# Delivery drone for short urban routes

**Who needs it and why**
- Operators who carry meals and parcels across town with their own fleet, crews and workshop. Every hour on the ground, and every repair, is their cost.
- The product is an electric multirotor drone that carries one box and releases it at the drop point with nobody there.

**Goals**
- Payload 2.5 kg; the aircraft with its battery weighs 7 kg.
- 15 minutes in the air with full load, at an average of 1,500 W.
- Top speed 20 m/s, so that it still makes way in a force 6 wind.
- It flies over people. If a motor or the main supply fails, it must not come down faster than 9 m/s.
- It withstands 3 g in gusts and hard landings, with the box on.

**Must fit**
- Our box: 370 mm long, 300 wide, 270 high. Two ears on its lid, 215 mm apart across the box, 3 mm thick and 25 mm high, each with an eye. The drone stands on flat ground with the box attached.
- Our chargers: 43.2 V nominal, lithium-ion.
- The crew's storage rack: 1,300 x 850 x 600 mm for each drone, ready to store without tools.

**Environment**
- Outdoors, in rain, from -20 to 50 C.

**Service**
- The crew changes the battery by hand, without tools.
- The workshop changes propeller blades and legs with hand tools and no adhesive.

**Business**
- 300 a year.
- Build cost up to 5,000 euros each.
- Our shop and regular suppliers cover machining, sheet metal, casting, plastic and rubber moulding, 3D printing, composites, welding, springs, coating, electronics and wiring.

---

**What 2.5 kg and 3 g ask for**

The target take-off mass is 9.5 kg. My weight estimate for the aircraft comes to about 8.0 kg instead of 7, so I size everything at 10.5 kg, or 103 N. A 3 g landing puts 309 N into the legs. Half the box at 3 g is 37 N on each lifting ear.

**Six rotors, and how large**

Four rotors would be cheaper, but a four-rotor craft can't hold its attitude with one motor out, so every motor failure would end under a parachute. Eight add two motors, controllers and arms to a mass that is already over. Six carry 17.2 N each in a loaded hover. Their turning directions are ordered so that the craft keeps yaw control after most single failures, and each motor leans 5 degrees about its arm to help the yaw.

The propellers are 524 mm across. Ideal hover power is 6 x 98 W; at an assumed overall efficiency of 0.51 that is about 1,150 W. Hover power rises as the diameter falls, so 400 mm propellers would take some 1,510 W, the whole budget, with nothing left for wind and climbing.

The price is a tight layout. Front and middle motors stand 529 mm apart, so their tip circles clear by only about 5 mm. The rear propellers stand above their arms, out of the middle pair's plane. One degree of play at a front hinge can close those 5 mm in plan, but the motors' lean keeps the tips apart in height: at the near point the front one runs 19 mm above its hub and the middle one 21 mm below, 40 mm in all.

**Getting 1.5 m into the rack**

Open, the craft measures about 1,530 x 1,510 mm over its propellers. Arms that fold down lose: a front arm reaches 428 mm from hinge to pod end, and the hinge is only 366 mm above the ground. So the four front and rear arms swing 60 degrees sideways, alongside the fixed middle arms that carry the legs. The blades swing together on their bolts first. Folded, it takes about 1,160 x 750 x 526 mm.

Each hinge is an upright 5 mm pin in acetal bushes. A threaded sleeve slides over the joint and locks it by hand. Full thrust of 34 N at 440 mm makes 15 N m at the rear hinge; the 34 mm sleeve sees about 10 MPa.

**Frame and legs round the box**

The ears reach up to 25.5 mm below the arm plane. With 25 mm of ear and 270 of box, 45 mm of ground clearance remains. The legs stand 400 mm apart and leave about 35 mm on each side of the box.

Two 1.5 mm plates, 28 mm apart and tied by two spars, clamp six arm roots. Carbon plates of that thickness would weigh little over half as much, but the cost aim decides for laser-cut 7075 aluminium. Arms, legs and skids are bought carbon tubes, drilled by their maker.

In a level hard landing each leg takes 155 N, 124 mm outside the middle root's collar: 19 N m, or 26 MPa in the root's aluminium spigot. If it lands on the skids' ends, 155 N at 222 mm twists the arm with 34 N m. That goes through glue, rivets and keys, and needs a drop test.

**Motors, blades and current**

Each propeller sits directly on an outrunner motor. Hover needs about 0.54 N m (98 W over an assumed rotor efficiency of 0.6, at 304 rad/s) against 0.6 rated. At the average of 1,500 W the same sum gives about 0.64, so the motor's heating has to be worked out there, or a stronger one chosen. Each arm's 12 A at 43.2 V allows roughly 33 N of thrust, close to the motor's 1.0 N m peak; I use 34 N for the structure. Two 6 x 15 x 5 bearings carry the shaft.

The controller sits in the pod behind the motor, against a finned die-cast cap that cools it. Blades are glass-filled nylon, each on its own steel sleeve between two hub plates, so a broken blade is replaced singly.

**Holding and dropping the box**

Two aluminium hooks pass through the ears' eyes almost straight under their pivots, so the load goes into the pins and hardly turns the hooks. Opening both at 3 g, with a friction of 0.2, takes less than 0.2 N m; the single servo is rated 0.65. A switch at each hook reports the ear.

**When the power is gone**

A 4 m2 canopy lowers 10.5 kg at about 7.3 m/s (drag coefficient 0.8). Opened at 20 m/s it pulls some 770 N, opening shock not counted, so its risers go to eye bolts in the middle arm roots. The box's share is 183 N, or 92 N on each hook instead of 37. The hook's back, 4.5 x 6 mm and 7 mm beside the load, then sees about 35 MPa, little for 7075, which yields near 500; hooks and housings must still be proven in an opening test at 20 m/s.

A spring pushes the canopy out: 0.8 N/mm over 82 mm is 66 N and 2.7 J, with no gas charge to renew. The catch needs about 7.4 N at a friction of 0.2, and the solenoid starts with 15 N. A separate board with its own sensors fires it from 3,000 uF, which holds 1.9 J at 36 V.

**Battery, air and rain**

24 cells of 3.6 V and 5.3 Ah give 458 Wh; the flight takes 375. The pack drops over two tenons of unlike width, so it goes in one way round only, onto a floating connector. A quarter-turn latch holds it.

In the cold, mats warm the 1.7 kg of cells with 40 W: at about 1 J/gK that takes 14 minutes from -20 C to 0 before any loss, so the warm-up must be planned and tested. In heat, a fan in the tail blows air between the cells, while sealed holders keep tabs and electronics dry. I estimate 68 C in the cells on a 50 C day, to be tested. Pods have drains, and the seam between nose and mid cover laps over foam.

**What gets a mould at 300 a year**

Blades (5,400 a year) and pods (1,800) pay for moulds easily. The large covers and hull halves are moulded too: ASA outside in the sun, PC-ABS for the hull. Their walls are 1.5 mm with draft and rounded inside corners. Small single pieces such as ducts, bezels and hook housings are printed in PA12 powder, which spares their tooling and allows undercuts. Roots, knuckles and sleeves are turned and milled from 6061.

Cells, motor kits, cameras, radar, computer, servo, fans and connectors are bought.

**Wires through folding arms**

Each arm carries two power leads and a signal loom inside its tube, with 24 mm of slack; a fold takes 12. Plastic bushes guard the edges, and a slit rubber grommet seals the pod.

**Building and repairing it**

Lower plate, spars, roots, servo and power board come first, then the upper plate and hull. Arms follow, then the electronics stack, parachute, covers, propellers and battery. Covers lift off with their leads still plugged.

One screw frees a leg, and six open a propeller hub. The front arms' power plugs lie under the flight controllers, so changing a front motor controller means lifting the stack.

**Check against the brief**

- Payload 2.5 kg: to be tested; so far the hover thrust, the hooks' loads and the servo's torque are calculated.
- Mass 7 kg: missed, at about 8.0 kg. The aluminium frame is part of that. Carbon plates would save only about 0.1 kg, and the sums above already carry the full weight: can the buyer accept 8.0 kg?
- 15 minutes at 1,500 W: enough in a new, warm pack, 375 of 458 Wh; with cold or worn cells, and for the real power and the motors' heating, to be tested.
- 20 m/s and force 6: to be tested, including the 5 mm between tip circles when arms flex.
- 9 m/s descent: 7.3 calculated, 7.7 in 50 C air, under an open canopy; to be tested, as is flight with a motor out. A free fall passes 9 m/s after 4.1 m, so the lowest safe opening height is still to be worked out.
- 3 g: to be tested, above all the landing on skid ends.
- Box: height and width met, 45 mm off the ground and 35 mm to each leg. The hooks need the eye's upper edge 6.5 mm below the ear's top; the buyer has to confirm that, the ears' length (38 mm at most) and where ears and eyes stand lengthwise. Chargers: met, 43.2 V.
- Rack: met, about 1,160 x 750 x 526 mm in 1,300 x 850 x 600, folded by hand.
- -20 to 50 C and rain: to be tested.
- Battery by hand: met, with a quarter-turn latch and a grip. Legs with hand tools and no adhesive: met, one screw, with leg and skid changed as one piece.
- Blades with hand tools and no adhesive: met, six hub screws with a nylon patch, new at each change. Plain screws would need fresh thread lock every time. The spin test has to show that the patched ones hold.
- 5,000 euros: not costed; the parts list has to be priced before release. The aluminium frame and the printed single pieces serve it.

One hazard and one trade-off stay. The blades' highest stress is at the bolt hole; it must be calculated against the nylon's fatigue strength, and needs a spin test. The parachute's guide pins crush their slots when it fires, so its tube is replaced afterwards.

design.py (build123d, millimetres) builds the pieces and their assembly, and ends with product, the parts list, where each made piece names the folder of its shop programs. Its other words: bodies: what moves as one, the first standing still; joins: how the copies of a body hold; joints: a tree, each at 0 in the pose drawn; stops: copies that meet at the end of a range; loops: pins that close a linkage; followers: pushed along until they touch; springs: their two ends; cables: drawn only; order: each copy with the way it comes from, and how far; show: about six seconds of the product at work; along: threaded on before the wire is fixed; yearly: how many are made in a year; spec: the ratings, loads, sizes and flows of such a product; drives: what moves each axis; tools: tool points with their payload; balances: it walks, flies, swims or balances. Part 1 of 5:

FILE: design.py
"""Six-rotor delivery drone. The nose points to -y. Fuselage pieces are drawn about the centre of the arm plane, arm pieces with x outward along the arm."""
import functools
import itertools
import math

from build123d import *


# Layout
ARM_Z, HUB_Y = 366, -18  # height of the arm plane; the arms radiate from this y
FRONT_WAY, MIDDLE_WAY, REAR_WAY = -54.5, 5, 59.5  # from +x
FRONT_REACH, MIDDLE_REACH, REAR_REACH = 555, 507, 625  # to the motor's axis
FRONT_FOLD, REAR_FOLD = 161, 185  # to the hinge pin
CANT = 5  # each motor leans about its arm, to help the yaw
FRONT_PHASE, MIDDLE_PHASE, REAR_PHASE = 8, 61, -6  # where a right-hand blade stands, from +x
FRONT_STOW, MIDDLE_STOW, REAR_STOW = 180, 187, 195  # where it is turned to before the arms fold
ARM_D, LEG_D, SKID_D, TUBE_WALL = 30, 25, 20, 1
LEG_X, FOOT_Y, SKID_Z = 200, 222, 48
WALL, DRAFT, GLUE = 1.5, 0.7, 0.2
CORNER_R, SHUT_OFF = WALL / 2, 5  # inside corners of mouldings, and the lean of faces on which a mould's halves shut
FEATHER, FEATHER_R = 130, 0.3  # an edge round which the surface turns further than this is blunted
M3_CLEAR, M4_CLEAR = 3.2, 4.2
TAP_PILOT, TAP_CLEAR = 1.7, 2.4  # for 2.2 tapping screws

# Hull: a profile is the control polygon (inset, z) of its side
HULL_FRONT, HULL_BACK, HULL_HALF, WAIST_HALF = -183.5, 232.5, 72, 66
BELLY_Z, DECK_Z = -30, 22
BELLY_PROFILE = ((0, 0), (0.4, -16), (12, -28.5), (30, BELLY_Z))
DECK_PROFILE = ((0, 0), (0.3, 13), (1, 21), (6, DECK_Z))
DECK_RAKE = 2.5  # the deck's bow falls back so many times faster than its sides
FAIRING_R, FAIRING_TIP_R, MIDDLE_FAIRING = 21.5, 19.2, 86
HULL_POSTS = [(side * x, y) for x, y in ((20, -138), (24, 176)) for side in (1, -1)]
BELLY_CABLE = (27, -151)
HULL_RIB_YS = (-60, 38, 160)
COAMING_H, COAMING_T, BAY_SEAL, BAY_SEAL_SEAT = 6, 1.3, (116, 6, 3), 2  # round the deck's openings, and foam under the walls of the battery's bay

# Covers: rows are control sections (y, half width, top, fullness, lean of the section)
SEAM_Y, LAP_L, LAP_GAP, LAP_LEAN = -36, 8, 1.5, 3.2  # the mid cover laps under the nose, with foam between them; the lap is longer below, so that its mould shuts on a slope
SNOUT_ROWS = ((-187.5, 36, 143.5, 0.55, 0), (-187, 41.5, 146.5, 0.55, 0), (-180, 46, 148.5, 0.56, 0), (-171, 47.5, 152, 0.57, 0))
HEAD_ROWS = (SNOUT_ROWS[-1], (-164, 60, 154.5, 0.72, 0), (-150, 72, 157.5, 0.8, 0), (-125, 73, 158, 0.8, 0), (SEAM_Y, 74.5, 159.5, 0.8, -DRAFT))
MID_ROWS = ((SEAM_Y + 0.3, 74.5, 159.5, 0.8, -DRAFT), (0, 72.5, 159, 0.8, 0), (51, 70, 157.5, 0.8, DRAFT), (52.5, 64, 151.5, 0.8, DRAFT))
TAIL_ROWS = ((154.5, 68.5, 129, 0.8, -DRAFT), (205, 68, 128, 0.8, 0), (232, 56, 116, 0.7, DRAFT), (236, 30, 86, 0.6, DRAFT))
SKIRT_Z, SHOULDER_Z, TAIL_SHOULDER_Z = 13, 107, 60
MASK_W, MASK_Z, MASK_H, MASK_T = 62, 66, 144, 2
MASK_Y = SNOUT_ROWS[0][0] + WALL
PANEL_W, PANEL_Z, PANEL_H, PANEL_T = 57, 63, 111, 3.5
RADAR_WINDOW = 2.3  # one wavelength of 77 GHz in nylon
EYE_X, EYE_Z, EYE_Y, TOP_EYE_Z = 57, 113, -172, 129
EYE_WINDOW_END, SLIT_END = -135, -137.5  # the shell's openings end square behind, at the wall's full thickness
SLIT, SLIT_DRAFT = ((52.4, 54.5), (57.8, 54.5), (73, 86.8), (73, 106)), 3.5  # x, z in the bezels' face
NOSE_SCREW_X, NOSE_SCREW_Z, NOSE_LUG_Y = 38, 22, -172.5
COVER_SCREW_Z, NOSE_SCREW_YS, MID_SCREW_YS, TAIL_SCREW_YS = 27, (-55,), (14, 36), (164, 188)
SWITCH_AT, PORT_AT, PANEL_THREAD = (-12, 74), (12, 74), 12  # x, z on the tail's end

# Cooling air. A set of slots is (length, width, pitch, count)
DUCT_WALL, DUCT_FLANGE, FAN_FOAM = 1.2, 4, 3
OUTLET_Y, OUTLET_Z, OUTLET_SLOTS = -14.5, 94, (22, 5.2, 6.8, 3)  # the computer's air, in the mid cover's sides
INTAKE_Z, INTAKE_SLOTS, PORT_SLOTS = 50, (48, 6, 7.6, 3), (36, 7, 9, 4)  # the battery's air: in the tail's end, and from the tail into the pack
PACK_FAN_Y, PACK_FAN_T, PACK_WINDOW, PACK_WINDOW_Y, GAUGE_WALL_Y = 164, 20, (54, 40), 8, -24
BAFFLE_PLAN, BAFFLE_ZS = ((46, -176), (78, -176), (78, -118), (60, -122), (49, -136)), (DECK_Z + 8, 93)

# Sensors
LENS_D, LENS_L, CAMERA_W, CAMERA_T, CAMERA_PITCH = 14, 14, 16, 8, 10
GLASS_D, GLASS_T, GLASS_GAP = 16, 1, 0.5
CAMERA_SEAT, CAMERA_GRIP = GLASS_T + GLASS_GAP + LENS_L, 4  # from the window's face to the body's shoulder; how far the seat holds the body
STEREO_Y = EYE_Y + 4 + LENS_L + CAMERA_T  # front face of the stereo bar
STEREO_T, STEREO_POST_X = 2, 22
RADAR_Z, RADAR_POSTS = 66, [(x, z) for x in (-17, 17) for z in (-38, 38)]
STACK_Y, STACK_PITCH, BOARD_T, FC_W = -87, 50, 1.6, 60
TRIGGER_BOARD_L, STORE_Y, STORE_PITCH, TRIGGER_SOCKET_Y = 86, 44, 17.5, 12  # the parachute's own board, and its capacitors behind the stack
DAMPER_H, STACK_STEP, COMPUTER_H, SINK_BASE, SINK_H, FIN_PITCH = 10, 12, 11, 2.5, 15, 4
FAN_W, FAN_T, FAN_PITCH = 40, 10, 32
MODEM_Y, MODEM_PITCH = 200, 54

# Camera bar
BAR_Y, BAR_Z, BAR_LID = -227, -54, 2
BAR_LENS_X, BAR_END_W, BAR_NECK_W, BAR_SCREW_X = 56.5, 38, 30, 28
BAR_DEPTH, BAR_MID_DEPTH, FORK_T, BAR_CROWN = 35, 37, 3, 2.2
BAR_NECK_H, BAR_END_H, BAR_RAMP_X, BAR_SCREW_SEAT = 15.5, 22, 26, 1.2
BAR_EDGE_R, BAR_BLEND, BARREL_STEP, HAUNCH_W = 2.5, 4, 29, 10

# Frame
PLATE_T, FRAME_GAP, PLATE_HALF, PLATE_FRONT, PLATE_BACK = 1.5, 28, 50, -146, 184
PLATE_Z = FRAME_GAP / 2 + PLATE_T
SPAR_X, SPAR_TABS, SPAR_TAB, SPAR_BUSH_AT = 40, (-112, -45, 45, 150), 12, (3, 2)
SPAR_WINDOWS = ((-108, 0, 22, 18), (-79, 0, 26, 18), (-42, 0, 26, 18), (-16, 0, 16, 14), (18, -3.5, 8, 17), *[(44 + 35.5 * k, 0, 26, 18) for k in range(4)])  # y, z, length, height; the fourth stands clear of the middle arm's leads, which cross it on a slant
POWER_Y, POWER_W, POWER_L, POWER_LIFT = -60, 74, 120, 6
LEAD_PITCH, SMALL_PLUG_Z, UPRIGHT_PLUG_H, BIG_PLUG_Z, BIG_PLUG_IN = 3, 2.1, 6.5, 3.5, 5  # JST GH lying and upright, and JST XA, over their board; how far in the XA's crimps lie
XT_W, XT_T, XT_PITCH, XT_SOCKET_H, XT_NOSE, XT_H = 10.2, 5.2, 5, 10, 6, 16  # XT30, mated
ARM_SOCKETS = ((13, -78, 0), (15, -31, 30), (6.5, -45, 90))  # x, y and the way that the leads leave: front, middle, rear; all upright under the upper plate's windows
BUS_SOCKETS = ((22, -78, 90), (24, -40.5, 0), (3.5, -26, 90))
FEED_AT, UPRIGHT_SOCKET_AT, PULSE_SOCKET_X = (6, -60), (22, -48.5), 12.8
REAR_SOCKETS = {"left box": -23.5, "tail": -10.5, "switch": 2.2, "servo": 11.6, "right box": 23}  # x on the power board's rear edge
LINK_SOCKET_X = 18
POWER_HOLES = [(x, y) for x in (-32, 32) for y in (-56, 56)]

# Arm hinge and roots, from the pin
ROOT_W, ROOT_BACK, ROOT_SCREWS, BUSH_SEAT, WIRE_BORE = 16, -60, (-53, -31), 13, 12  # an XT30 plug passes the bores
HEAD_L, HEAD_YS, HEAD_ZS, BEAK_END, BEAK_Y = 13, (-16, 20), (-19, 17), 23, -7.5
PIN_D, PIN_Y, PIN_L, BUSH_D, FORK_W, FORK_BACK, FORK_R, TONGUE_W = 5, 10, 30, 7, 20, -7, 3.2, 17.8
TONGUE_R, TONGUE_END, HEEL_R, RELIEF_D, RELIEF_AT, RELIEF_L = 6, 15.5, 20, 4, (-6, 8.5), 12
LOCK_PITCH, LOCK_START, LOCK_END, LOCK_LAND, LOCK_TRAVEL = 1.5, 24, 44, 9, 11  # M30 x 1.5
SLEEVE_D, SLEEVE_L = 34, 46
LOCK_RING_X, LOCK_CORD, LOCK_GROOVE_D, LOCK_GROOVE_W = 55, 1, 31.6, 1.3  # O-ring 30 x 1, squeezed by a fifth
SPIGOT_D, SPIGOT_BORE, SPIGOT_L = ARM_D - 2 * TUBE_WALL - GLUE, 25, 36
TUBE_BUTT, KNUCKLE_END, COLLAR_SEAT, COLLAR_BORE = HEAD_L + SLEEVE_L + 3, 92, 27.96, 27.9  # a pressed collar sets the tube's end out beyond the locked sleeve, where its glue is seen and wiped
STUB_BACK, STUB_SCREWS, STUB_COLLAR, STUB_END, STUB_D, STUB_KEY = 44, (51, 66), 74, 77, 32, 104  # middle arms, from the hub
RIVET_D, RIVET_HEAD_D = 4, 8
KEY_X = HEAD_L + SLEEVE_L + LOCK_TRAVEL + RIVET_HEAD_D / 2  # a rivet clocks the tube on the knuckle, and its head stops the sleeve
FOLD, FOLD_HANDS = 60, (1, -1, -1, 1)  # front arms fold back and rear arms forward, alongside the middle ones

# Motor pod
POD_R, POD_LOW, POD_HIGH, POD_FLOOR, POD_PAD = 34, -6, 10, 2, 3
POD_SLEEVE, POD_SOCKET, RIVET_X = -64, -37, -51
CAP_SCREW_R, CAP_SCREW_WAYS = 28.3, (90, 210, 330)
CAP_H, CAP_DOME_R, CAP_FINS, FIN_T, CAP_SEAT = 7, 17, 30, 1.1, 1.6
CAP_GUTTER, CAP_RING_D, CAP_REBATE_D, CAP_WASHER_T = 2.5, 64, 66.3, 0.5  # O-ring 64 x 1, squeezed by a fifth
ESC_R, PAD_T, PAD_GAP, PAD_R, PHASE_HOLE_X = 31.5, 1.5, 1.2, 30.5, 23
GROMMET_T, GROMMET_PITCH, POWER_LEAD, BUS_LEAD, LEAD_WINDOW, LEAD_WINDOW_Z = 3, 5, 2.4, 2.2, (27, 8.8), 0.8
PHASE_PITCH, ESC_FEED, ESC_BUS_X = 5.5, (-21, 8.6), -28  # where the leads meet the controller
PHASE_SLOT, PHASE_PIN_D, PHASE_PIN_L, HEADER_T, PHASE_FLANGE = (16, 6), 2, 6, 3, 1.5
PHASE_COLLAR_Z, PHASE_SEAT, SHELF_T, SHELF_HOLE_D, GUTTER_WAY = 2, 1.25, 3, 3.2, 25  # the motor's base backs the plug, and squeezes its flange by a sixth
LIMITER_D, LIMITER_FLANGE, PILOT_SEAL_D, DRAIN_D, DRAIN_X, SINK_DEPTH = 4.5, 0.8, 21.7, 2.6, -26, 0.8
LAMP_W, LAMP_H, LAMP_Z, LAMP_PROUD, LAMP_EDGE_R, LAMP_WINDOW = 30, 10, 2, 2.2, 1.5, (20, 7)
LED_X, LED_PITCH, PRISM_W = 28.5, 4.7, 3  # three LEDs on the controller, each over a prism of the lamp

# Motor, from its mounting face
BASE_D, BASE_T, BASE_TUBE_D, BASE_TOP, PILOT_H = 63, 6.5, 19, 25, 2
MOTOR_PCD, BASE_SPOKE, BASE_WINDOW, BASE_VENTS, VENT_W = 30, 7.5, (11.5, 29.8), 24, 2.5
BEARING_D, BEARING_T, BEARING_LAND, SHAFT_D = 15, 5, 12.6, 6  # 696
BEARING_SEAT = BEARING_D - 0.015  # N7
JOURNAL_D, BELL_SEAT_D = SHAFT_D - 0.025, SHAFT_D + 0.03  # e6, which slides through the bearings and leaves room for retaining compound; only the bell is pressed on
STATOR_D, STATOR_Z, STATOR_H, SLOTS, POLES, AIR_GAP = 56, 11.5, 10, 24, 28, 0.4
BELL_D, RING_BORE, RING_Z, BELL_Z, BELL_TOP, SEAT_D, SEAT_Z = 64, 61.4, 7.3, 28, 31, 40, 34
BELL_SPIGOT, BELL_SPOKE, BELL_WINDOW, BELL_BOSS_D = 2, 6.5, (9, 28.5), 8.6
SHAFT_END, SHAFT_HEAD_D, CLIP_Z, CLIP_T, CLIP_D = -4.8, 8, -3.3, 0.7, 5
HUB_PCD, HUB_T, HUB_GAP, BLADE_BOSS_D, PROP_R = 32, 1.5, 8, 14, 262
PIVOT_D, PIVOT_WASHER_T, BLADE_SWING = 5, 0.5, (-85.7, 85.7)  # each blade swings on a steel sleeve, back and forward to the hub's posts
BLADE_EDGE = 1  # the trailing edge is blunt
BLADE_Z = SEAT_Z + HUB_T + HUB_GAP / 2
SHANK_T, SHANK_FLANK = HUB_GAP - 2 * PIVOT_WASHER_T, 1  # the shank runs on flush from the boss; its flanks bulge by so much
SHANK_ROWS = ((0, BLADE_BOSS_D), (3, 13.8), (6, 13.3), (9, 12.6), (13, 12))  # from the bolt, and the width; the waist passes the hub's posts
SHANK_FADE = 0.6  # the share of the shank's square section that is left in the blade's first row
# A pocket cores the shank out from above, so that the underside, which the lift stretches, stays smooth
SHANK_POCKET = ((5.5, 3.5), (13, 1.5), (31, 5), (31, -6), (13, -1.5), (5.5, -3.5))  # its floor's corners, from the bolt
POCKET_FLOOR, POCKET_RISE, POCKET_LEAN, POCKET_R, POCKET_DRAFT = 3.2, 2, 3, 1, 5  # the floor rises outward, and leans with the blade's pitch
# At even steps after the bolt, to the tip: y of the leading and trailing edges, their heights, and the thickness
BLADE_ROWS = ((7.5, -8, 0.6, -1, 7), (13.5, -22, 4, -8.6, 3.8), (16.5, -31, 4.6, -12, 3.4), (16.3, -29.5, 3.9, -9.8, 3.1),
              (15.3, -25.5, 3.1, -7.2, 2.8), (14, -22, 2.4, -5.2, 2.5), (12.8, -19, 1.9, -4, 2.3), (11.5, -16.5, 1.5, -3.1, 2), (10, -14.3, 1.2, -2.4, 1.8),
              (8.5, -12.5, 0.9, -1.9, 1.6), (6.3, -11.3, 0.6, -1.6, 1.4), (-0.5, -10.5, -0.1, -1.3, 1.2))

# Antennas
DISH_Z, RADOME_Z, RADOME_TOP, RADOME_D, RADOME_RIM_D, STALK_D = 21, 25, 62, 46, 55, 24
CLIP_REACH, ROD_Z, ROD_D, ROD_L = 525, -46, 7, 150

# Legs
SOCKET_D, SOCKET_LOW, LEG_TOP, SOCKET_SPAN = 28.6, -63, -17, (-37, 22)
TEE_D, TEE_L, TEE_TOP, LEG_LOW = 24, 64, 38, 12
TEE_RIB_T, TEE_RIB_X, TEE_RIB_Z = 3, 29, 34
GEAR_BLEND = 0.9  # the sockets and tees take the landing, and have no notch at their crotches and ribs
SOCKET_FLARE_D, SOCKET_FLARE_Z, MOUTH_R, POST_BLEND = 33, -48, 0.8, 2
SOCKET_KEY, LEG_SCREW_Z, LEG_NUT_D, KEY_W, KEY_H, POST_KEY = -24, -58, 5, 4, 5, 19.5  # rivets, keys and the screw that frees a leg
POST_D, POST_TOP, POST_SLEEVE, PAD_H, PAD_SPIGOT, SKID_INSET = 26.5, 67, 26, 23.5, 10, 5

# Battery
BATTERY_Y, BATTERY_L, BATTERY_W, TUB_H, LID_H = 103.5, 173, 95.4, 80, 27
CELL_D, CELL_L, CELL_PITCH, CELL_X = 21.2, 70.4, 22.6, 19.5  # 21700
HOLDER_H, HOLDER_LIP, LUG_T, HEATER_T, TAB_T = 14, 1.2, 4.3, 2.5, 0.3
CUP_R, CELL_EDGE_R, CELL_WINDOW_D, CHANNEL_W = 0.55, 0.8, 16, 11  # the cups' corners are rounded by half their wall, and the cells' edges clear them
HOLDER_Z = WALL + HEATER_T
HOLDER_TOP = HOLDER_Z + CELL_L + 2 * HOLDER_LIP
BAND_Z = (HOLDER_Z + HOLDER_TOP) / 2  # the middle of the cells' bare band, between the holders
PACK_DRAFT, PACK_SCREW_X, PACK_SCREW_Z = 0.5, 79, 10
CHEEK_T, GAUGE_X, GAUGE_Z, GAUGE_PITCH = 8, 2.8, 40, 7.2
BMS_Z, BMS_HOLES = 2, [(x * (CELL_X + CELL_PITCH), y * CELL_PITCH) for x in (1, -1) for y in (1, -1)]
BUTTON_D, RING_T, PACK_LIP, PACK_LIP_H, POWER_BUTTON_X = 10, 0.3, 1, 2.4, -66
WELL_L, WELL_W, WELL_H, GRIP_W, GRIP_T, GRIP_SCREW_X = 84, 28, 13, 16, 3.5, 24
BAY_HALVES, BAY_PLAY, GABLE, GABLE_Z, GABLE_TOP, GUIDE_OUT = {-1: 45, 1: 36}, 0.2, 20, 94, 124, 3  # the front tenon is the wider, so the pack goes in one way round only
PLUG_W, PLUG_L, PLUG_PITCH, PLUG_FLOAT, SEAL_SEAT = 13, 40, 52, 0.5, 1.5
LATCH_Y, LATCH_T, LATCH_LUG_R, LATCH_LUG, LATCH_TURN = 168, 5.4, 8, 60, 90
DETENT_R, DETENT_WAY, DETENT_D, DETENT_L, DETENT_BALL, DETENT_STROKE, DIMPLE_D = 9.7, 225, 5, 12, 3, 0.9, 2.4  # ball plunger M5 x 12; the latch takes some 8 N to open
LATCH_Z = DECK_Z + TUB_H + LID_H + 0.2

# Cargo latch
HOOK_X, HOOK_Z, HOOK_Y, HOOK_T, HOOK_LEVER, HOOK_PIN_D = 108, -21, 12, 6, 14, 3
HOUSING_X, HOUSING_Y, HOUSING_Z, HOUSING_RING = (90, 119), (-16, 28), (-37, -15), (88, 120)
EAR_TOP, SENSOR_Y = -25.5, -2
HOOK_HEEL_R = 4  # round about the pin, so the open hook's heel stays above the ear's slot
HORN_R, HORN_TURN, LINK_T, LINK_PLAY, LINK_EYE = 10, 75, 2, 0.2, 4
HORN_Y = HOOK_Y + HOOK_T + LINK_T + LINK_PLAY
SERVO_HORN_TOP, SERVO_MID, SERVO_HOLES = 16.6, -10.1, (49.5, 10)
SERVO_Y = HORN_Y + SERVO_HORN_TOP
LINK_L = math.hypot(HOOK_X - HORN_R, HOOK_Z + HOOK_LEVER)
CRADLE_T, CRADLE_SCREWS = 8, (-35, 15)

# Parachute, from the underside of its tube
CHUTE_Y, CHUTE_LIFT, CHUTE_L, CHUTE_W, CHUTE_H, CHUTE_FLOOR = 10, 20, 106, 70, 106, 2.5
CHUTE_Z = PLATE_Z + CHUTE_LIFT
CHUTE_POSTS = [(x, y) for x in (-21, 21) for y in (-21, 21)]
SPRING_D, SPRING_WIRE, SPRING_FITTED, SPRING_FREE, SPRING_COILS = 44, 2.6, 35, 117, 7  # 66 N cocked, 2.7 J
PISTON_Z, PISTON_T, PISTON_SKIRT, GUIDE_Z, GUIDE_D, EJECT = CHUTE_FLOOR + SPRING_FITTED, 2, 24, 17, 3, 80
OVERTRAVEL = 1.5  # the floor goes so far past the catch when it is cocked
CANOPY_TOP, HATCH_L, HATCH_W, HATCH_R, COLLAR_Z = 110, 104, 68, 10, 146
RISER_AT, EYE_BOLT_Z = (46.5, -16.5), 10  # the risers run up in the hatch's front corners, outside the floor's path
HATCH_SKIRT, SEAL_T, SEAL_W = 1.3, 2, 3  # the skirt's inset squeezes the foam by a third
TRIGGER_D, TRIGGER_HEAD_D, TRIGGER_NECK, TRIGGER_TIP, CATCH_T, CATCH_PIVOT, CATCH_TAIL = 6, 10, 3.6, 3.2, 2, (-12, 6), (36, -16)
CATCH_PLAY, PIVOT_BOSS, PIVOT_SHIM = 0.5, LIMITER_FLANGE + POD_PAD, 0.5  # the catch's screw is tightened on steel: sleeve and washer
SOLENOID_Y, SOLENOID_AXIS, SOLENOID_PITCH, SOLENOID_TAPPED, SOLENOID_STROKE = 14, 9.5, 15, 2, 7
SOLENOID_W, SOLENOID_YS, PLUNGER_D = 22, (-15, 21), 8


def sin(degrees):
    return math.sin(math.radians(degrees))


def cos(degrees):
    return math.cos(math.radians(degrees))


def tan(degrees):
    return math.tan(math.radians(degrees))


def ring_of(radius, ways):
    return [(radius * cos(way), radius * sin(way)) for way in ways]


def both(way):
    """The right arm's direction and the left one's."""
    return way, 180 - way


def along(way, reach=0):
    """A place on an arm's axis, x outward."""
    return Pos(0, HUB_Y) * Rot(0, 0, way) * Pos(reach, 0)


def paired(rows):
    """Places on the right and on the left from rows of x, y and a direction."""
    return [Pos(side * x, y) * Rot(0, 0, turn) for x, y, way in rows for side, turn in zip((1, -1), both(way))]


FOLDS = [along(way, reach) for right, reach in ((FRONT_WAY, FRONT_FOLD), (REAR_WAY, REAR_FOLD)) for way in both(right)]
STUBS = [along(way) for way in both(MIDDLE_WAY)]
ROOT_HOLES = [(at * Pos(x, 0)).position for places, xs in ((FOLDS, ROOT_SCREWS), (STUBS, STUB_SCREWS)) for at in places for x in xs]
ARM_PLUGS, BUS_PLUGS = paired(ARM_SOCKETS), paired(BUS_SOCKETS)
STACK_HOLES = [(x, y) for x in (-STACK_PITCH / 2, STACK_PITCH / 2) for y in (-STACK_PITCH / 2, STACK_PITCH / 2)]
LEG_REACH = LEG_X / cos(MIDDLE_WAY)
LEG_Y = HUB_Y + LEG_X * tan(MIDDLE_WAY)
# One string of twelve cells, in the order of the current
STRING = [(CELL_X + CELL_PITCH * (2 - k if row % 2 else k), CELL_PITCH * (row - 1.5)) for row in range(4) for k in range(3)]
ON_Z = (Align.CENTER, Align.CENTER, Align.MIN)
UNDER_Z = (Align.CENTER, Align.CENTER, Align.MAX)


# Sketches and skins that the pieces share

def outline(plane, *points, r=0):
    with BuildSketch(plane) as sketch:
        Polygon(*points, align=None)
        if r:
            fillet(sketch.vertices(), r)
    return sketch.sketch


def half_section(*points):
    """(radius, z) points, to revolve about z."""
    return outline(Plane.XZ, *points)


def long_section(*points):
    """(x, radius) points, to revolve about x."""
    return outline(Plane.XY, *points)


def front(y):
    """The plane at y, seen from the nose: x, z, with its normal toward the nose."""
    return Plane.XZ.offset(-y)


def block(xs, ys, zs):
    return Solid.make_box(xs[1] - xs[0], ys[1] - ys[0], zs[1] - zs[0], Plane((xs[0], ys[0], zs[0])))


def peg(d, length, plane, draft=DRAFT):
    """A round boss or core pin that narrows along the plane's normal."""
    return Solid.make_cone(d / 2, d / 2 - length * tan(draft), length, plane) if draft else Solid.make_cylinder(d / 2, length, plane)


def up(x, y, z):
    return Plane((x, y, z), z_dir=(0, 0, 1))


def down(x, y, z):
    return Plane((x, y, z), z_dir=(0, 0, -1))


def aft(x, y, z):
    return Plane((x, y, z), z_dir=(0, 1, 0))


def corners(part, inside, turn=35):
    """The edges at which a part's surface turns by so many degrees or more: in an inside corner, or else in an outside one."""
    normals = {}
    for face in part.faces():
        for edge in face.edges():
            normals.setdefault(edge, []).append(face.normal_at(edge @ 0.5))
    return ShapeList(edge for edge, (a, *others) in normals.items() for b in others if a.get_angle(b) > turn and part.is_inside(edge @ 0.5 + (a - b) / 50) == inside)


def rooted(features, plane, r=CORNER_R):
    """What stands on a plane, with its inside corners rounded, and its roots into the plane."""
    with BuildPart() as body:
        add(features)
        split(bisect_by=plane)
        if upright := corners(body.part, inside=True):
            fillet(upright, r + 0.2)
        with Locations(plane):
            Box(4 * HULL_BACK, 4 * HULL_BACK, WALL, align=UNDER_Z)
        fillet(corners(body.part, inside=True), r)
        split(bisect_by=plane)
    return body.part


def blend(rows, t):
    """The row at t on the smooth curve that control rows span."""
    while len(rows) > 1:
        rows = [[a + (b - a) * t for a, b in zip(p, q)] for p, q in zip(rows, rows[1:])]
    return rows[0]


def even(rows, count):
    """So many rows, at even steps along that curve."""
    fine = [blend(rows, k / 200) for k in range(201)]
    run = [0, *itertools.accumulate(math.dist(a[:3], b[:3]) for a, b in zip(fine, fine[1:]))]
    return [min(zip(run, fine), key=lambda step: abs(step[0] - run[-1] * k / (count - 1)))[1] for k in range(count)]


def hull_plan(inset, z, rake):
    k = 1 - inset / HULL_HALF
    bow, stern, wide, waist = HULL_FRONT + rake, HULL_BACK - inset, HULL_HALF * k, WAIST_HALF * k
    with BuildSketch(Plane.XY.offset(z)) as plan:
        with BuildLine():
            Bezier((0, bow), (46 * k, bow), (wide, -160 + rake / 2), (wide, -85))
            Bezier((wide, -85), (wide, -10), (waist, 20), (waist, 80))
            Line((waist, 80), (waist, 165))
            Bezier((waist, 165), (waist, 218 - inset), (50 * k, stern), (0, stern))
            mirror(about=Plane.YZ)
        make_face()
    return plan.sketch


@functools.cache
def hull_skin(side, wall=0):
    """The hull above (1) or below (-1) the arm plane; with a wall, the room inside it, which reaches 1 past the rim."""
    profile, rake = (DECK_PROFILE, DECK_RAKE) if side > 0 else (BELLY_PROFILE, 1)
    shifts = ((wall, bool(wall)), (wall, wall / 3), (wall * 0.7, wall), (wall * 0.3, wall))
    rows = [(inset + di, z - side * dz, inset * rake + di) for (inset, z), (di, dz) in zip(profile, shifts)]
    with BuildPart() as skin:
        loft([hull_plan(*blend(rows, k / 7)) for k in range(8)])
    return skin.part


FAIRINGS = ((FRONT_WAY, FRONT_FOLD - HEAD_L - 0.3, 66, FAIRING_R), (REAR_WAY, REAR_FOLD - HEAD_L - 0.3, 84, FAIRING_R), (MIDDLE_WAY, MIDDLE_FAIRING, 36, FAIRING_TIP_R + 1))  # way, end, length, radius


@functools.cache
def fairings(wall=0):
    """The six flares round the arm roots; with a wall, the rooms inside them, which reach past both ends."""
    flares = []
    for way, end, length, swell in FAIRINGS:
        tip, start = (end + 3, end - length - 1) if wall else (end, end - length)
        with BuildPart() as flare:
            with BuildSketch():
                with BuildLine():
                    side = Bezier((end - 0.6, FAIRING_TIP_R - wall), (end - 16, swell - wall), (start, swell - wall))
                    Polyline(side @ 1, (start, 0), (tip, 0), (tip, FAIRING_TIP_R - (wall + 0.2 if wall else 0.5)), side @ 0)
                make_face()
            revolve(axis=Axis.X)
        flares += [along(w) * Rot(-37, 0, 0) * flare.part for w in both(way)]
    return flares


def arch(y, half, top, full, lean, low, shoulder):
    """A cover's section: upright sides with draft, and a crown that is round at a fullness of 0.55 and square at 1."""
    width = lambda z: half - (z - SKIRT_Z) * tan(DRAFT)
    knee = shoulder + full * (top - shoulder)
    with BuildSketch(Plane((0, y, 0), x_dir=(1, 0, 0), z_dir=(0, -cos(lean), -sin(lean)))) as section:
        with BuildLine():
            for side in (1, -1):
                Line((side * width(low), low), (side * width(shoulder), shoulder))
                Bezier((side * width(shoulder), shoulder), (side * width(knee), knee), (side * full * width(shoulder), top), (0, top))
            Line((width(low), low), (-width(low), low))
        make_face()
    return section.sketch


def inset_rows(rows, wall, start, end):
    """Control rows moved inward by a wall; start and end say how far the first and last move along y."""
    moved = []
    for k, (y, half, top, full, lean) in enumerate(rows):
        before, after = rows[max(k - 1, 0)], rows[min(k + 1, len(rows) - 1)]
        slope = math.atan2(after[1] - before[1], after[0] - before[0])
        dy = start if k == 0 else end if k == len(rows) - 1 else wall * math.sin(slope)
        moved.append((y + dy, half - wall * max(math.cos(slope), 0.3), top - wall, full, lean))
    return moved


def lofted(rows, low, shoulder=SHOULDER_Z):
    with BuildPart() as skin:
        loft([arch(*row, low, shoulder) for row in even(rows, 14)])
    return skin.part


@functools.cache
def nose_skin(wall=0):
    rows = inset_rows(SNOUT_ROWS + HEAD_ROWS[1:], wall, wall, 1) if wall else SNOUT_ROWS + HEAD_ROWS[1:]
    low = -5 if wall else SKIRT_Z
    with BuildPart() as skin:
        add(lofted(rows[:4], low))
        add(lofted(rows[3:], low))
    return skin.part


@functools.cache
def mid_skin(wall=0):
    return lofted(inset_rows(MID_ROWS, wall, wall, -wall), -5) if wall else lofted(MID_ROWS, DECK_Z)


LAP_RIM = Plane((0, MID_ROWS[0][0] - LAP_L + MID_ROWS[0][2] * tan(DRAFT), MID_ROWS[0][2]), x_dir=(1, 0, 0), z_dir=(0, -cos(LAP_LEAN), sin(LAP_LEAN)))  # looks forward


def lap_skin(inset, start, end, low=DECK_Z):
    """The covers' section at their seam, moved inward, from start to end behind it."""
    y, half, top, full, lean = MID_ROWS[0]
    with BuildPart() as skin:
        loft([arch(y + dy, half - inset, top - inset, full, lean, low, SHOULDER_Z) for dy in (start, end)])
    return skin.part


@functools.cache
def tail_skin(wall=0):
    return lofted(inset_rows(TAIL_ROWS, wall, wall, -wall), -5, TAIL_SHOULDER_Z) if wall else lofted(TAIL_ROWS, DECK_Z, TAIL_SHOULDER_Z)


def seat_on(skin, start, way):
    """The plane in which a line from inside meets a skin, with its normal outward."""
    point, normal = max(skin.find_intersection_points(Axis(start, way)), key=lambda hit: hit[0].dot(Vector(way)))
    return Plane(point, z_dir=normal if normal.dot(Vector(way)) > 0 else -normal)


def cover_seats(skin, ys):
    return [seat_on(skin, (0, y, COVER_SCREW_Z), (side, 0, 0)) for y in ys for side in (1, -1)]


def all_cover_seats():
    return cover_seats(nose_skin(), NOSE_SCREW_YS) + cover_seats(mid_skin(), MID_SCREW_YS) + cover_seats(tail_skin(), TAIL_SCREW_YS)


def tail_seats():
    return [seat_on(tail_skin(), (x, MODEM_Y, z), (0, 1, 0)) for x, z in (SWITCH_AT, PORT_AT)]


def bore(seat, d, depth):
    """A drilled hole, square into a seat."""
    return peg(d, depth + 1, seat.offset(-depth), 0)


def air_slots(plane, slots, depth=6):
    """A row of slots that a side core forms, from a plane inside the wall outward."""
    length, width, pitch, count = slots
    with BuildPart() as cores:
        with BuildSketch(plane):
            with GridLocations(1, pitch, 1, count):
                RectangleRounded(length, width, 1.5)
        extrude(amount=depth, taper=-DRAFT)
    return cores.part


def outlet_slots(side, depth=8):
    return air_slots(Plane((side * (HULL_HALF - 4), OUTLET_Y, OUTLET_Z), x_dir=(0, 1, 0), z_dir=(side, 0, 0)), OUTLET_SLOTS, depth)


def intake_slots(depth=6):
    return air_slots(Plane((0, TAIL_ROWS[-1][0] - 4, INTAKE_Z), x_dir=(1, 0, 0), z_dir=(0, 1, 0)), INTAKE_SLOTS, depth)


def port_slots(way, depth=6):
    """In the pack's coordinates: through its back (1), or through the tail's tenon (-1)."""
    return air_slots(Plane((0, BATTERY_W / 2 + 0.5 - 2.5 * way, BAND_Z), x_dir=(0, 0, 1), z_dir=(0, way, 0)), PORT_SLOTS, depth)


def bay_tenon(end, wall=0):
    """The gabled tenon on the bay's front (-1) or rear (1) wall, which leads the pack in and holds it sideways; with a wall, the room inside it."""
    low = DECK_Z - 2 * bool(wall)
    with BuildPart() as tenon:
        for z, narrower, back in ((low, 0, 0), (GABLE_Z, 0, 0), (GABLE_TOP - wall, GABLE, 1.1)):
            lean = (z - DECK_Z) * tan(PACK_DRAFT)
            half, face = BAY_HALVES[end] - narrower - lean - wall, BATTERY_W / 2 + BAY_PLAY + lean + back + wall
            with BuildSketch(Plane.XY.offset(z)):
                with Locations((0, BATTERY_Y + end * (face + 3))):
                    Rectangle(2 * half, 6)
        loft(ruled=True)
    return tenon.part


@functools.cache
def bay_cover(end, wall=0):
    """The mid (-1) or tail (1) cover's skin with its tenon, rounded where they meet; with a wall, the room inside them, whose corners are rounded too."""
    with BuildPart() as body:
        add([tail_skin(wall) if end > 0 else mid_skin(wall), bay_tenon(end, wall)])
        fillet([edge for edge in corners(body.part, inside=not wall) if edge.center().Z > DECK_Z and abs(edge.center().Y - BATTERY_Y) < BATTERY_W / 2 + 2 * GUIDE_OUT + wall], CORNER_R)
    return body.part


# Fuselage

def hull_half(side, lugs=()):
    with BuildPart() as half:
        add(hull_skin(side))
        add(fairings())
        split(bisect_by=Plane.XY, keep=Keep.TOP if side > 0 else Keep.BOTTOM)
        if lugs:
            add(lugs)
        add(hull_skin(side, WALL), mode=Mode.SUBTRACT)
        add(fairings(WALL), mode=Mode.SUBTRACT)
    return half.part


def link_slots(depth):
    """Where the cargo links and the box sensors' leads leave the hull."""
    y = HORN_Y - LINK_T / 2
    with BuildPart() as slots:
        for side in (1, -1):
            extrude(outline(Plane.YZ.offset(side * WAIST_HALF), (y - 6.5, -depth / 8), (y + 3.5, -depth / 8), (y + 2.5, depth), (y - 5.5, depth)), amount=9, both=True)
    return slots.part


def hull_ribs():
    """Ribs that stand past the lower hull's rim and centre the upper one."""
    ribs = []
    for y, side in itertools.product(HULL_RIB_YS, (1, -1)):
        x = seat_on(hull_skin(-1, WALL), (0, y, -0.1), (1, 0, 0)).origin.X
        with BuildPart() as rib:
            with BuildSketch(Plane.XY.offset(BELLY_Z)):
                with Locations((side * x, y)):
                    Rectangle(8, 1.7)
            extrude(amount=-BELLY_Z, taper=0.5)
            add(hull_skin(-1, WALL / 2), mode=Mode.INTERSECT)
            extrude(outline(front(y), *[(side * (x + dx), z) for dx, z in ((-3.7, 0), (-0.15, 0), (-0.25, 2), (-1, 3), (-3.6, 3))]), amount=0.55, both=True)
        ribs.append(rib.part)
    return ribs


def make_lower_hull():
    with BuildPart() as hull:
        add(hull_half(-1))
        add(hull_ribs())
        fillet([edge for edge in corners(hull.part, inside=True) if edge.center().Z < -1 and min(abs(edge.center().Y - y) for y in HULL_RIB_YS) < WALL], CORNER_R)
        add(rooted([peg(7, -PLATE_Z - BELLY_Z - 1, up(x, y, BELLY_Z + 1)) for x, y in HULL_POSTS], up(0, 0, BELLY_Z + WALL)))
        add([peg(3.6, -PLATE_Z - BELLY_Z, up(x, y, BELLY_Z)) for x, y in HULL_POSTS], mode=Mode.SUBTRACT)
        add(peg(7, 5, up(*BELLY_CABLE, BELLY_Z - 1)), mode=Mode.SUBTRACT)
        add([peg(3, 3, up(0, y, BELLY_Z - 1)) for y in (-125, 185)], mode=Mode.SUBTRACT)  # drains
        add(link_slots(-13), mode=Mode.SUBTRACT)
    return hull.part


def deck_lugs():
    """Lugs for the covers' screws, each filling the gap to its cover."""
    lugs, top = [], COVER_SCREW_Z + 4
    for room, ys in ((nose_skin(WALL), NOSE_SCREW_YS), (mid_skin(WALL), MID_SCREW_YS), (tail_skin(WALL), TAIL_SCREW_YS)):
        for seat in cover_seats(room, ys):
            with BuildPart() as lug:
                with BuildSketch(Plane.XY):
                    with Locations(Location((seat.origin.X, seat.origin.Y), math.degrees(math.atan2(seat.z_dir.Y, seat.z_dir.X)))):
                        with Locations((COVER_SCREW_Z * tan(DRAFT) - 2.3, 0)):
                            Rectangle(4.6, 8)
                extrude(amount=top, taper=DRAFT)
            lugs.append(lug.part)
    with BuildPart() as bow:
        with BuildSketch(Plane.XY):
            with Locations(*[(side * NOSE_SCREW_X, NOSE_LUG_Y + 2.3 - NOSE_SCREW_Z * tan(DRAFT)) for side in (1, -1)]):
                Rectangle(7, 4.6)
        extrude(amount=NOSE_SCREW_Z + 4, taper=DRAFT)
    return [*lugs, *bow.solids()]


def nose_screw_seats():
    return [Plane((side * NOSE_SCREW_X, NOSE_LUG_Y - WALL, NOSE_SCREW_Z), z_dir=(0, -1, 0)) for side in (1, -1)]


def socket_outline(z, grow):
    with BuildSketch(Plane.XY.offset(z)) as sketch:
        with Locations((0, BATTERY_Y)):
            RectangleRounded(PLUG_W + 2 + 2 * grow, PLUG_PITCH + 8 + 2 * grow, grow + 0.5)
    return sketch.sketch


def socket_well(grow=0.0):
    """The seat of the foam that seals the pack on the deck."""
    with BuildPart() as well:
        extrude(socket_outline(DECK_Z, SEAL_W + 3 + grow), amount=-SEAL_SEAT - grow)
        if not grow:
            fillet(well.edges().group_by(Axis.Z)[0], CORNER_R)
    return well.part


BAY_SEAL_YS = [BATTERY_Y + end * (BATTERY_W + BAY_SEAL[1]) / 2 for end in (-1, 1)]
DECK_OPENINGS = ((-40, 104, 174, 8), (-124, 28, 20, 5), (ROOT_HOLES[-2].Y, 116, 22, 4), (167, 36, 14, 5))  # y, width, length, corner: avionics and parachute, the risers' eye bolts, tail leads


def bay_wells(grow=0.0):
    """The seats of the foam under the bay's two walls."""
    with BuildPart() as wells:
        with BuildSketch(Plane.XY.offset(DECK_Z)):
            with Locations(*[(0, y) for y in BAY_SEAL_YS]):
                RectangleRounded(BAY_SEAL[0] + 2 + 2 * grow, BAY_SEAL[1] + 0.8 + 2 * grow, 1 + grow)
        extrude(amount=-BAY_SEAL_SEAT - grow, taper=DRAFT)
        fillet(wells.edges().group_by(Axis.Z)[0], CORNER_R + grow / 4)
    return wells.part


def deck_openings(height, grow=0.0, taper=0.0):
    prisms = []
    for y, width, length, corner in DECK_OPENINGS:
        with BuildPart() as prism:
            with BuildSketch(Plane.XY.offset(DECK_Z)):
                with Locations((0, y)):
                    RectangleRounded(width + 2 * grow, length + 2 * grow, corner + grow)
            extrude(amount=height, taper=taper)
        prisms.append(prism.part)
    return prisms


def make_upper_hull(drilled=True):
    under = DECK_Z - WALL
    with BuildPart() as hull:
        add(hull_half(1, deck_lugs()))
        add([peg(7, under + 0.5 - PLATE_Z, down(x, y, under + 0.5)) for x, y in HULL_POSTS])
        add([peg(5, 5.5, down(side * MODEM_PITCH / 2, MODEM_Y, under + 0.5)) for side in (1, -1)])
        with BuildPart(mode=Mode.PRIVATE) as below:
            with BuildSketch(Plane.XY.offset(under + 0.5)):  # ribs that lay the battery's weight on the frame
                with Locations((0, BATTERY_Y)):
                    with GridLocations(2 * (SPAR_X + 4), 1, 2, 1):
                        SlotOverall(70, 1.3, rotation=90)
            extrude(amount=PLATE_Z - under - 0.5, taper=DRAFT)
            add([socket_well(WALL), bay_wells(WALL)])
        add(rooted(below.part, down(0, 0, under)))
        add(peg(12, 1.1, down(CELL_X, BATTERY_Y, under + 0.5)))
        add([socket_well(), peg(7, 0.7, down(CELL_X, BATTERY_Y, DECK_Z), 30)], mode=Mode.SUBTRACT)  # and a dimple for the gate's scar under the battery
        extrude(socket_outline(DECK_Z, 2 * PLUG_FLOAT), amount=-2 * WALL, mode=Mode.SUBTRACT)
        add(rooted(deck_openings(COAMING_H, COAMING_T, DRAFT), up(0, 0, DECK_Z)))  # the coamings turn water on the deck away, under the covers' hems
        add([bay_wells(), *deck_openings(-3 * WALL), *deck_openings(COAMING_H, taper=-DRAFT)], mode=Mode.SUBTRACT)
        add([peg(3.4, DECK_Z - PLATE_Z, down(x, y, DECK_Z)) for x, y in HULL_POSTS], mode=Mode.SUBTRACT)
        add([peg(TAP_PILOT, 7, down(side * MODEM_PITCH / 2, MODEM_Y, DECK_Z), 0) for side in (1, -1)], mode=Mode.SUBTRACT)
        add(link_slots(4), mode=Mode.SUBTRACT)
        if drilled:
            add([bore(seat, TAP_PILOT, 7.5) for seat in all_cover_seats() + nose_screw_seats()], mode=Mode.SUBTRACT)
    return hull.part


def mask_outline(y, grow=0.0):
    with BuildSketch(front(y)) as sketch:
        with Locations((0, MASK_Z)):
            SlotOverall(MASK_H + 2 * grow, MASK_W + 2 * grow, rotation=90)
    return sketch.sketch


def under_skirt():
    """All that lies below the nose's hem, which rises over the front and middle arm roots."""
    hem = ((-181.3, SKIRT_Z), (-169, DECK_Z - 2), (-156, DECK_Z + 0.5), (-100, DECK_Z + 0.5), (-89, SKIRT_Z), (-43, SKIRT_Z), (-34, DECK_Z + 0.2))
    with BuildPart() as room:
        extrude(outline(Plane.YZ, (-220, -20), (-220, SKIRT_Z), *hem, (10, hem[-1][1]), (10, -20)), amount=HULL_HALF + 40, both=True)
    return room.part

def nose_windows():
    """What the cavity's steel cuts through the nose: the stereo cameras' windows and the two air slits."""
    cuts = []
    for side in (1, -1):
        with BuildPart() as cut:
            with BuildSketch(front(EYE_Y - 8)):
                with Locations((side * (EYE_X + 4), EYE_Z)):
                    RectangleRounded(CAMERA_W + 12.4, CAMERA_W + 5.4, 2)
            extrude(amount=EYE_Y - 8 - EYE_WINDOW_END, taper=DRAFT)
            extrude(outline(front(EYE_Y), *[(side * x, z) for x, z in SLIT[::side]]), amount=EYE_Y - SLIT_END, taper=SLIT_DRAFT)
        cuts += cut.solids()
    return cuts


def camera_ways():
    """Behind the windows the core eases the wall, so that the stereo pair slides in from aft."""
    with BuildPart() as ways:
        with BuildSketch(front(EYE_WINDOW_END)):
            with Locations((0, EYE_Z)):
                RectangleRounded(2 * EYE_X + CAMERA_W + 0.8, CAMERA_W + 2.4, 1.5)
        extrude(amount=-20, taper=-DRAFT)
    return ways.part


def nose_screw_wells():
    return [peg(4.8, NOSE_LUG_Y - WALL - MASK_Y + 2, aft(side * NOSE_SCREW_X, MASK_Y - 2, NOSE_SCREW_Z)) for side in (1, -1)]


def make_nose_shell(drilled=True):
    with BuildPart() as shell:
        add(nose_skin())
        add(nose_skin(WALL), mode=Mode.SUBTRACT)
        add([peg(7.2, NOSE_LUG_Y - MASK_Y - 0.4, aft(side * NOSE_SCREW_X, MASK_Y + 0.4, NOSE_SCREW_Z)) for side in (1, -1)])
        add(nose_screw_wells(), mode=Mode.SUBTRACT)
        add([bore(seat, TAP_CLEAR, WALL) for seat in nose_screw_seats()], mode=Mode.SUBTRACT)
        with BuildSketch(front(MASK_Y - 3)):  # the arch in which the mask shows
            with Locations((0, MASK_Z)):
                SlotOverall(MASK_H, MASK_W, rotation=90)
            Polygon((-MASK_W / 2, 0), (MASK_W / 2, 0), (MASK_W / 2, MASK_Z), (-MASK_W / 2, MASK_Z), align=None)
            Polygon((-MASK_W / 2 - 7, SKIRT_Z - 1), (MASK_W / 2 + 7, SKIRT_Z - 1), (MASK_W / 2, SKIRT_Z + 5), (-MASK_W / 2, SKIRT_Z + 5), align=None)
        extrude(amount=-5, mode=Mode.SUBTRACT)
        add(nose_windows(), mode=Mode.SUBTRACT)
        fillet([edge for edge in corners(shell.part, False, FEATHER) if edge.length > CAMERA_W and SLIT[0][1] < edge.center().Z < SLIT[2][1]], FEATHER_R)
        add(camera_ways(), mode=Mode.SUBTRACT)
        add(under_skirt(), mode=Mode.SUBTRACT)
        if drilled:
            add([bore(seat, TAP_CLEAR, 3) for seat in cover_seats(nose_skin(), NOSE_SCREW_YS)], mode=Mode.SUBTRACT)
    return shell.part


def make_nose_mask():
    back = MASK_Y + MASK_T
    with BuildPart() as mask:
        extrude(mask_outline(MASK_Y), amount=-MASK_T)
        with BuildSketch(front(MASK_Y)):  # the flange that is bonded behind the shell's arch
            with Locations((0, MASK_Z + 16)):
                SlotOverall(MASK_H - 27, MASK_W + 5, rotation=90)
        extrude(amount=-MASK_T)
        with BuildSketch(front(MASK_Y)):  # the radar looks through the panel alone
            with Locations((0, RADAR_Z)):
                RectangleRounded(44, 66, 6)
        extrude(amount=-MASK_T, mode=Mode.SUBTRACT)
        add([peg(5, 4, aft(x, back, RADAR_Z + z), 0) for x, z in RADAR_POSTS])
        add([peg(6, STEREO_Y - back, aft(side * STEREO_POST_X, back, EYE_Z), 0) for side in (1, -1)])
        add(peg(LENS_D + 3.4, CAMERA_SEAT - MASK_T, aft(0, back, TOP_EYE_Z), 0))
        with BuildSketch(front(MASK_Y + CAMERA_SEAT - WALL)):  # a square seat clocks the camera's body and sets its depth
            with Locations((0, TOP_EYE_Z)):
                RectangleRounded(CAMERA_W + 2.6, CAMERA_W + 2.6, 1)
        extrude(amount=-WALL - CAMERA_GRIP)
        with BuildSketch(front(MASK_Y + CAMERA_SEAT)):
            with Locations((0, TOP_EYE_Z)):
                Rectangle(CAMERA_W + 0.1, CAMERA_W + 0.1)
        extrude(amount=-CAMERA_GRIP, mode=Mode.SUBTRACT)
        add(peg(LENS_D + 0.6, CAMERA_SEAT, aft(0, MASK_Y, TOP_EYE_Z), 0), mode=Mode.SUBTRACT)
        add(peg(GLASS_D + 0.2, GLASS_T, aft(0, MASK_Y, TOP_EYE_Z), 0), mode=Mode.SUBTRACT)
        add([peg(TAP_PILOT, 6, aft(x, MASK_Y, RADAR_Z + z), 0) for x, z in RADAR_POSTS], mode=Mode.SUBTRACT)
        add([peg(TAP_PILOT, 7, aft(side * STEREO_POST_X, STEREO_Y - 7, EYE_Z), 0) for side in (1, -1)], mode=Mode.SUBTRACT)
    return mask.part


def make_radar_panel():
    with BuildPart() as panel:
        with BuildSketch(front(MASK_Y)):
            with Locations((0, PANEL_Z)):
                RectangleRounded(PANEL_W, PANEL_H, PANEL_W / 2 - 3)
        extrude(amount=PANEL_T)
        fillet(panel.faces().sort_by(Axis.Y)[0].edges(), PANEL_T - 0.7)
        with BuildSketch(front(MASK_Y)):  # a rim that locates it in the mask's window
            with Locations((0, RADAR_Z)):
                RectangleRounded(43.5, 65.5, 6)
        extrude(amount=-1.5)
        with BuildSketch(front(MASK_Y + 1.5)):  # the radar's window
            with Locations((0, RADAR_Z)):
                RectangleRounded(41, 63, 5)
        extrude(amount=1.5 + PANEL_T - RADAR_WINDOW, mode=Mode.SUBTRACT)
    return panel.part


def bezel_outline(y, outer, inset=0.0):
    """The eye's outline at y: it narrows to a point below, and its inner edge follows the snout's arch."""
    with BuildSketch(front(y)) as sketch:
        with BuildLine():
            Bezier((39 + inset, 128 - inset), (47 + inset, 118), (47.5 + inset, 106), (47.5 + inset, 96))
            Polyline((47.5 + inset, 96), (47.5 + inset, 54 + 4 * inset), (outer - 2 - inset, 97))
            Bezier((outer - 2 - inset, 97), (outer - inset, 100.5), (outer - inset, 104), (outer - inset, 108))
            Line((outer - inset, 108), (outer - inset, 121))
            Bezier((outer - inset, 121), (outer - inset, 126 - inset), (outer - 3, 128 - inset), (outer - 8, 128 - inset))
            Line((outer - 8, 128 - inset), (39 + inset, 128 - inset))
        make_face()
    return sketch.sketch


@functools.cache
def make_right_bezel():
    with BuildPart() as bezel:
        loft([bezel_outline(EYE_Y, 73), bezel_outline(EYE_Y + 3, 75.5), bezel_outline(EYE_Y + 40, 70.5)], ruled=True)
        add(nose_skin(), mode=Mode.SUBTRACT)
        fillet(corners(bezel.part, False, FEATHER).sort_by(SortBy.LENGTH)[-1], FEATHER_R + 0.1)
        add(peg(GLASS_D + 2.4, LENS_L - 4, aft(EYE_X, EYE_Y + 2, EYE_Z), 0))  # a spigot backs the glass all round, and locates the bezel in the shell's window
        with BuildSketch(front(EYE_Y + 4 + LENS_L - 6)):  # room for the camera
            with Locations((EYE_X, EYE_Z)):
                RectangleRounded(CAMERA_W + 3, CAMERA_W + 4, 2)
        extrude(amount=-50, mode=Mode.SUBTRACT)
        with BuildSketch(front(EYE_Y)):  # the hood round the lens
            with Locations((EYE_X + 1.8, EYE_Z)):
                RectangleRounded(22.4, 23, 6)
        extrude(amount=-1.5, taper=30, mode=Mode.SUBTRACT)
        add(peg(GLASS_D + 0.2, 3, aft(EYE_X, EYE_Y, EYE_Z), 0), mode=Mode.SUBTRACT)
        add(peg(LENS_D + 0.6, 20, aft(EYE_X, EYE_Y, EYE_Z), 0), mode=Mode.SUBTRACT)
    return bezel.part


def make_left_bezel():
    with BuildPart() as bezel:
        add(mirror(make_right_bezel(), Plane.YZ, mode=Mode.PRIVATE))
    return bezel.part


def grown_outline(plane, points, by):
    """An anticlockwise polygon whose sides are moved outward."""
    rights = [Vector(b[1] - a[1], a[0] - b[0]).normalized() for a, b in zip(points, points[1:] + points[:1])]
    return outline(plane, *[Vector(p) + (a + b) * (by / (1 + a.dot(b))) for p, a, b in zip(points, rights[-1:] + rights, rights)])


@functools.cache
def make_right_baffle():
    """A lidded well behind the nose's slit: rain strikes its back and drops outside the coaming, and the air turns under its foot."""
    low, high = BAFFLE_ZS
    with BuildPart() as baffle:
        extrude(grown_outline(Plane.XY.offset(low), BAFFLE_PLAN, DUCT_FLANGE), amount=high + DUCT_FLANGE - low, dir=(0, 0, 1))  # the flange that is bonded to the shell
        add(Pos(-DUCT_WALL, DUCT_WALL / 2) * nose_skin(WALL), mode=Mode.SUBTRACT)
        extrude(outline(Plane.XY.offset(low), *BAFFLE_PLAN), amount=high - low, dir=(0, 0, 1))
        extrude(grown_outline(Plane.XY.offset(low), BAFFLE_PLAN, -DUCT_WALL), amount=high - DUCT_WALL - low, dir=(0, 0, 1), mode=Mode.SUBTRACT)
        add(nose_skin(WALL), mode=Mode.INTERSECT)
        split(bisect_by=front(SNOUT_ROWS[-1][0] + 2), keep=Keep.BOTTOM)
    return baffle.part


def make_left_baffle():
    with BuildPart() as baffle:
        add(mirror(make_right_baffle(), Plane.YZ, mode=Mode.PRIVATE))
    return baffle.part


def hatch_outline(z, grow=0.0):
    """Round behind, like the parachute's tube, and square in front, where the risers come up."""
    with BuildSketch(Plane.XY.offset(z)) as sketch:
        with Locations((0, CHUTE_Y)):
            Rectangle(HATCH_L + 2 * grow, HATCH_W + 2 * grow)
        fillet(sketch.vertices().group_by(Axis.Y)[0], HATCH_R + grow)
        fillet(sketch.vertices().group_by(Axis.Y)[-1], HATCH_W / 2 + grow)
    return sketch.sketch


def hatch_opening():
    with BuildPart() as opening:
        extrude(hatch_outline(CHUTE_Z + CHUTE_H + 25, 0.3), amount=-26, taper=DRAFT)
    return opening.part


def make_mid_cover(drilled=True):
    at_seam = lambda edge: edge.center().Z > DECK_Z + 1 and abs(edge.center().Y - SEAM_Y) < LAP_L
    at_collar = lambda edge: edge.center().Z > COLLAR_Z + 1 and abs(edge.center().Y - CHUTE_Y) < HATCH_W / 2 + 2 * WALL
    with BuildPart() as cover:
        add([bay_cover(-1), lap_skin(WALL + LAP_GAP, -3 * LAP_L, WALL / 2, SKIRT_Z)])
        fillet(corners(cover.part, inside=True).filter_by(at_seam), CORNER_R)
        with BuildPart(mode=Mode.SUBTRACT) as room:
            add([bay_cover(-1, WALL), lap_skin(2 * WALL + LAP_GAP, -3 * LAP_L, 2 * WALL, -5)])
            fillet(corners(room.part, inside=False).filter_by(at_seam), CORNER_R)
            extrude(hatch_outline(COLLAR_Z, WALL), amount=20, taper=-DRAFT, mode=Mode.SUBTRACT)  # a collar stiffens the hatch's rim
            fillet(corners(room.part, inside=False).filter_by(at_collar), CORNER_R)
        split(bisect_by=LAP_RIM, keep=Keep.BOTTOM)
        split(bisect_by=Plane.XY.offset(DECK_Z))
        add([hatch_opening(), outlet_slots(1), outlet_slots(-1)], mode=Mode.SUBTRACT)
        if drilled:
            add([bore(seat, TAP_CLEAR, 3) for seat in cover_seats(mid_skin(), MID_SCREW_YS)], mode=Mode.SUBTRACT)
    return cover.part


def duct_body(inset):
    """Forks from over the computer's fan round the parachute's tube, and falls toward the outlets, so that rain runs back out."""
    half, floor, back = FAN_W / 2 + 2 + DUCT_WALL, PLATE_Z + FAN_Z + FAN_T + 3, OUTLET_Y + OUTLET_SLOTS[0] / 2 + 2
    right = ((half, STACK_Y - half), (half, STACK_Y + 3), (HULL_HALF + 4, OUTLET_Y - 9), (HULL_HALF + 4, back), (55, back), (51, -21))
    side = ((STACK_Y - half - 2, floor), (STACK_Y + half, floor), (-34, OUTLET_Z - 11.5), (back + 2, OUTLET_Z - 11.5), (back + 2, OUTLET_Z + 11.5), (-30, OUTLET_Z + 11.5), (STACK_Y + half, floor + 19), (STACK_Y - half - 2, floor + 13))
    with BuildPart() as body:
        extrude(grown_outline(Plane.XY, (*right, (0, STACK_Y + 29), *[(-x, y) for x, y in right[::-1]]), -inset), amount=MASK_H, dir=(0, 0, 1))
        extrude(grown_outline(Plane.YZ, side, -inset), amount=2 * HULL_HALF, both=True, mode=Mode.INTERSECT)
    return body.part


def fan_outline(z, grow):
    with BuildSketch(Plane.XY.offset(z)) as sketch:
        RectangleRounded(FAN_W + 2 * grow, FAN_W + 2 * grow, 3 + grow)
    return sketch.sketch


def make_computer_duct():
    """The fan draws up through the computer's fins, and this leads the warm air overboard: the heat spreader stays at 74 C on a day of 50.
    Its flared skirt settles over the foam round the fan as the mid cover goes on."""
    squeezed, mouth = 2 * FAN_FOAM / 3, PLATE_Z + FAN_Z + FAN_T - 4.5
    with BuildPart() as duct:
        for side in (1, -1):  # flanges, bonded to the cover
            with BuildPart():
                with Locations((side * HULL_HALF, OUTLET_Y, OUTLET_Z)):
                    Box(12, OUTLET_SLOTS[0] + 2.5 * DUCT_FLANGE, 23 + 2 * DUCT_FLANGE)
                add(Pos(-side * DUCT_WALL, 0) * mid_skin(WALL), mode=Mode.SUBTRACT)
        add(duct_body(0))
        for grow, mode in ((squeezed + DUCT_WALL, Mode.ADD), (squeezed, Mode.SUBTRACT)):
            loft([Pos(0, STACK_Y) * fan_outline(mouth + dz, grow + flare) for dz, flare in ((-2, 1.8), (0, 0), (7.5 + DUCT_WALL, 0))], ruled=True, mode=mode)
        add(duct_body(DUCT_WALL), mode=Mode.SUBTRACT)
        with BuildPart(mode=Mode.INTERSECT):
            add([mid_skin(WALL), block((-HULL_HALF, HULL_HALF), (PLATE_FRONT, SEAM_Y + LAP_L / 2), (0, MASK_H))])
    return duct.part


def make_fan_seal():
    with BuildPart() as seal:
        extrude(fan_outline(0, FAN_FOAM), amount=SEAL_W)
        extrude(fan_outline(0, 0), amount=SEAL_W, mode=Mode.SUBTRACT)
    return seal.part


def make_seam_seal():
    start = -(LAP_L + SEAL_W) / 2
    with BuildPart() as seal:
        add(lap_skin(WALL + LAP_GAP - SEAL_T, start, start + SEAL_W))
        add(lap_skin(WALL + LAP_GAP, start - 1, start + SEAL_W + 1, -5), mode=Mode.SUBTRACT)
    return seal.part


def make_socket_seal():
    with BuildPart() as seal:
        extrude(socket_outline(DECK_Z - SEAL_SEAT, SEAL_W + 2), amount=SEAL_T)
        extrude(socket_outline(DECK_Z - SEAL_SEAT, 2), amount=SEAL_T, mode=Mode.SUBTRACT)
    return seal.part


DIMPLES = [(x, LATCH_Y + y) for x, y in ring_of(DETENT_R, (DETENT_WAY, DETENT_WAY + LATCH_TURN))]


def dimples():
    return [Solid.make_cone(DIMPLE_D / 2, 0.4, DIMPLE_D / 2 - 0.4, down(x, y, LATCH_Z)) for x, y in DIMPLES]
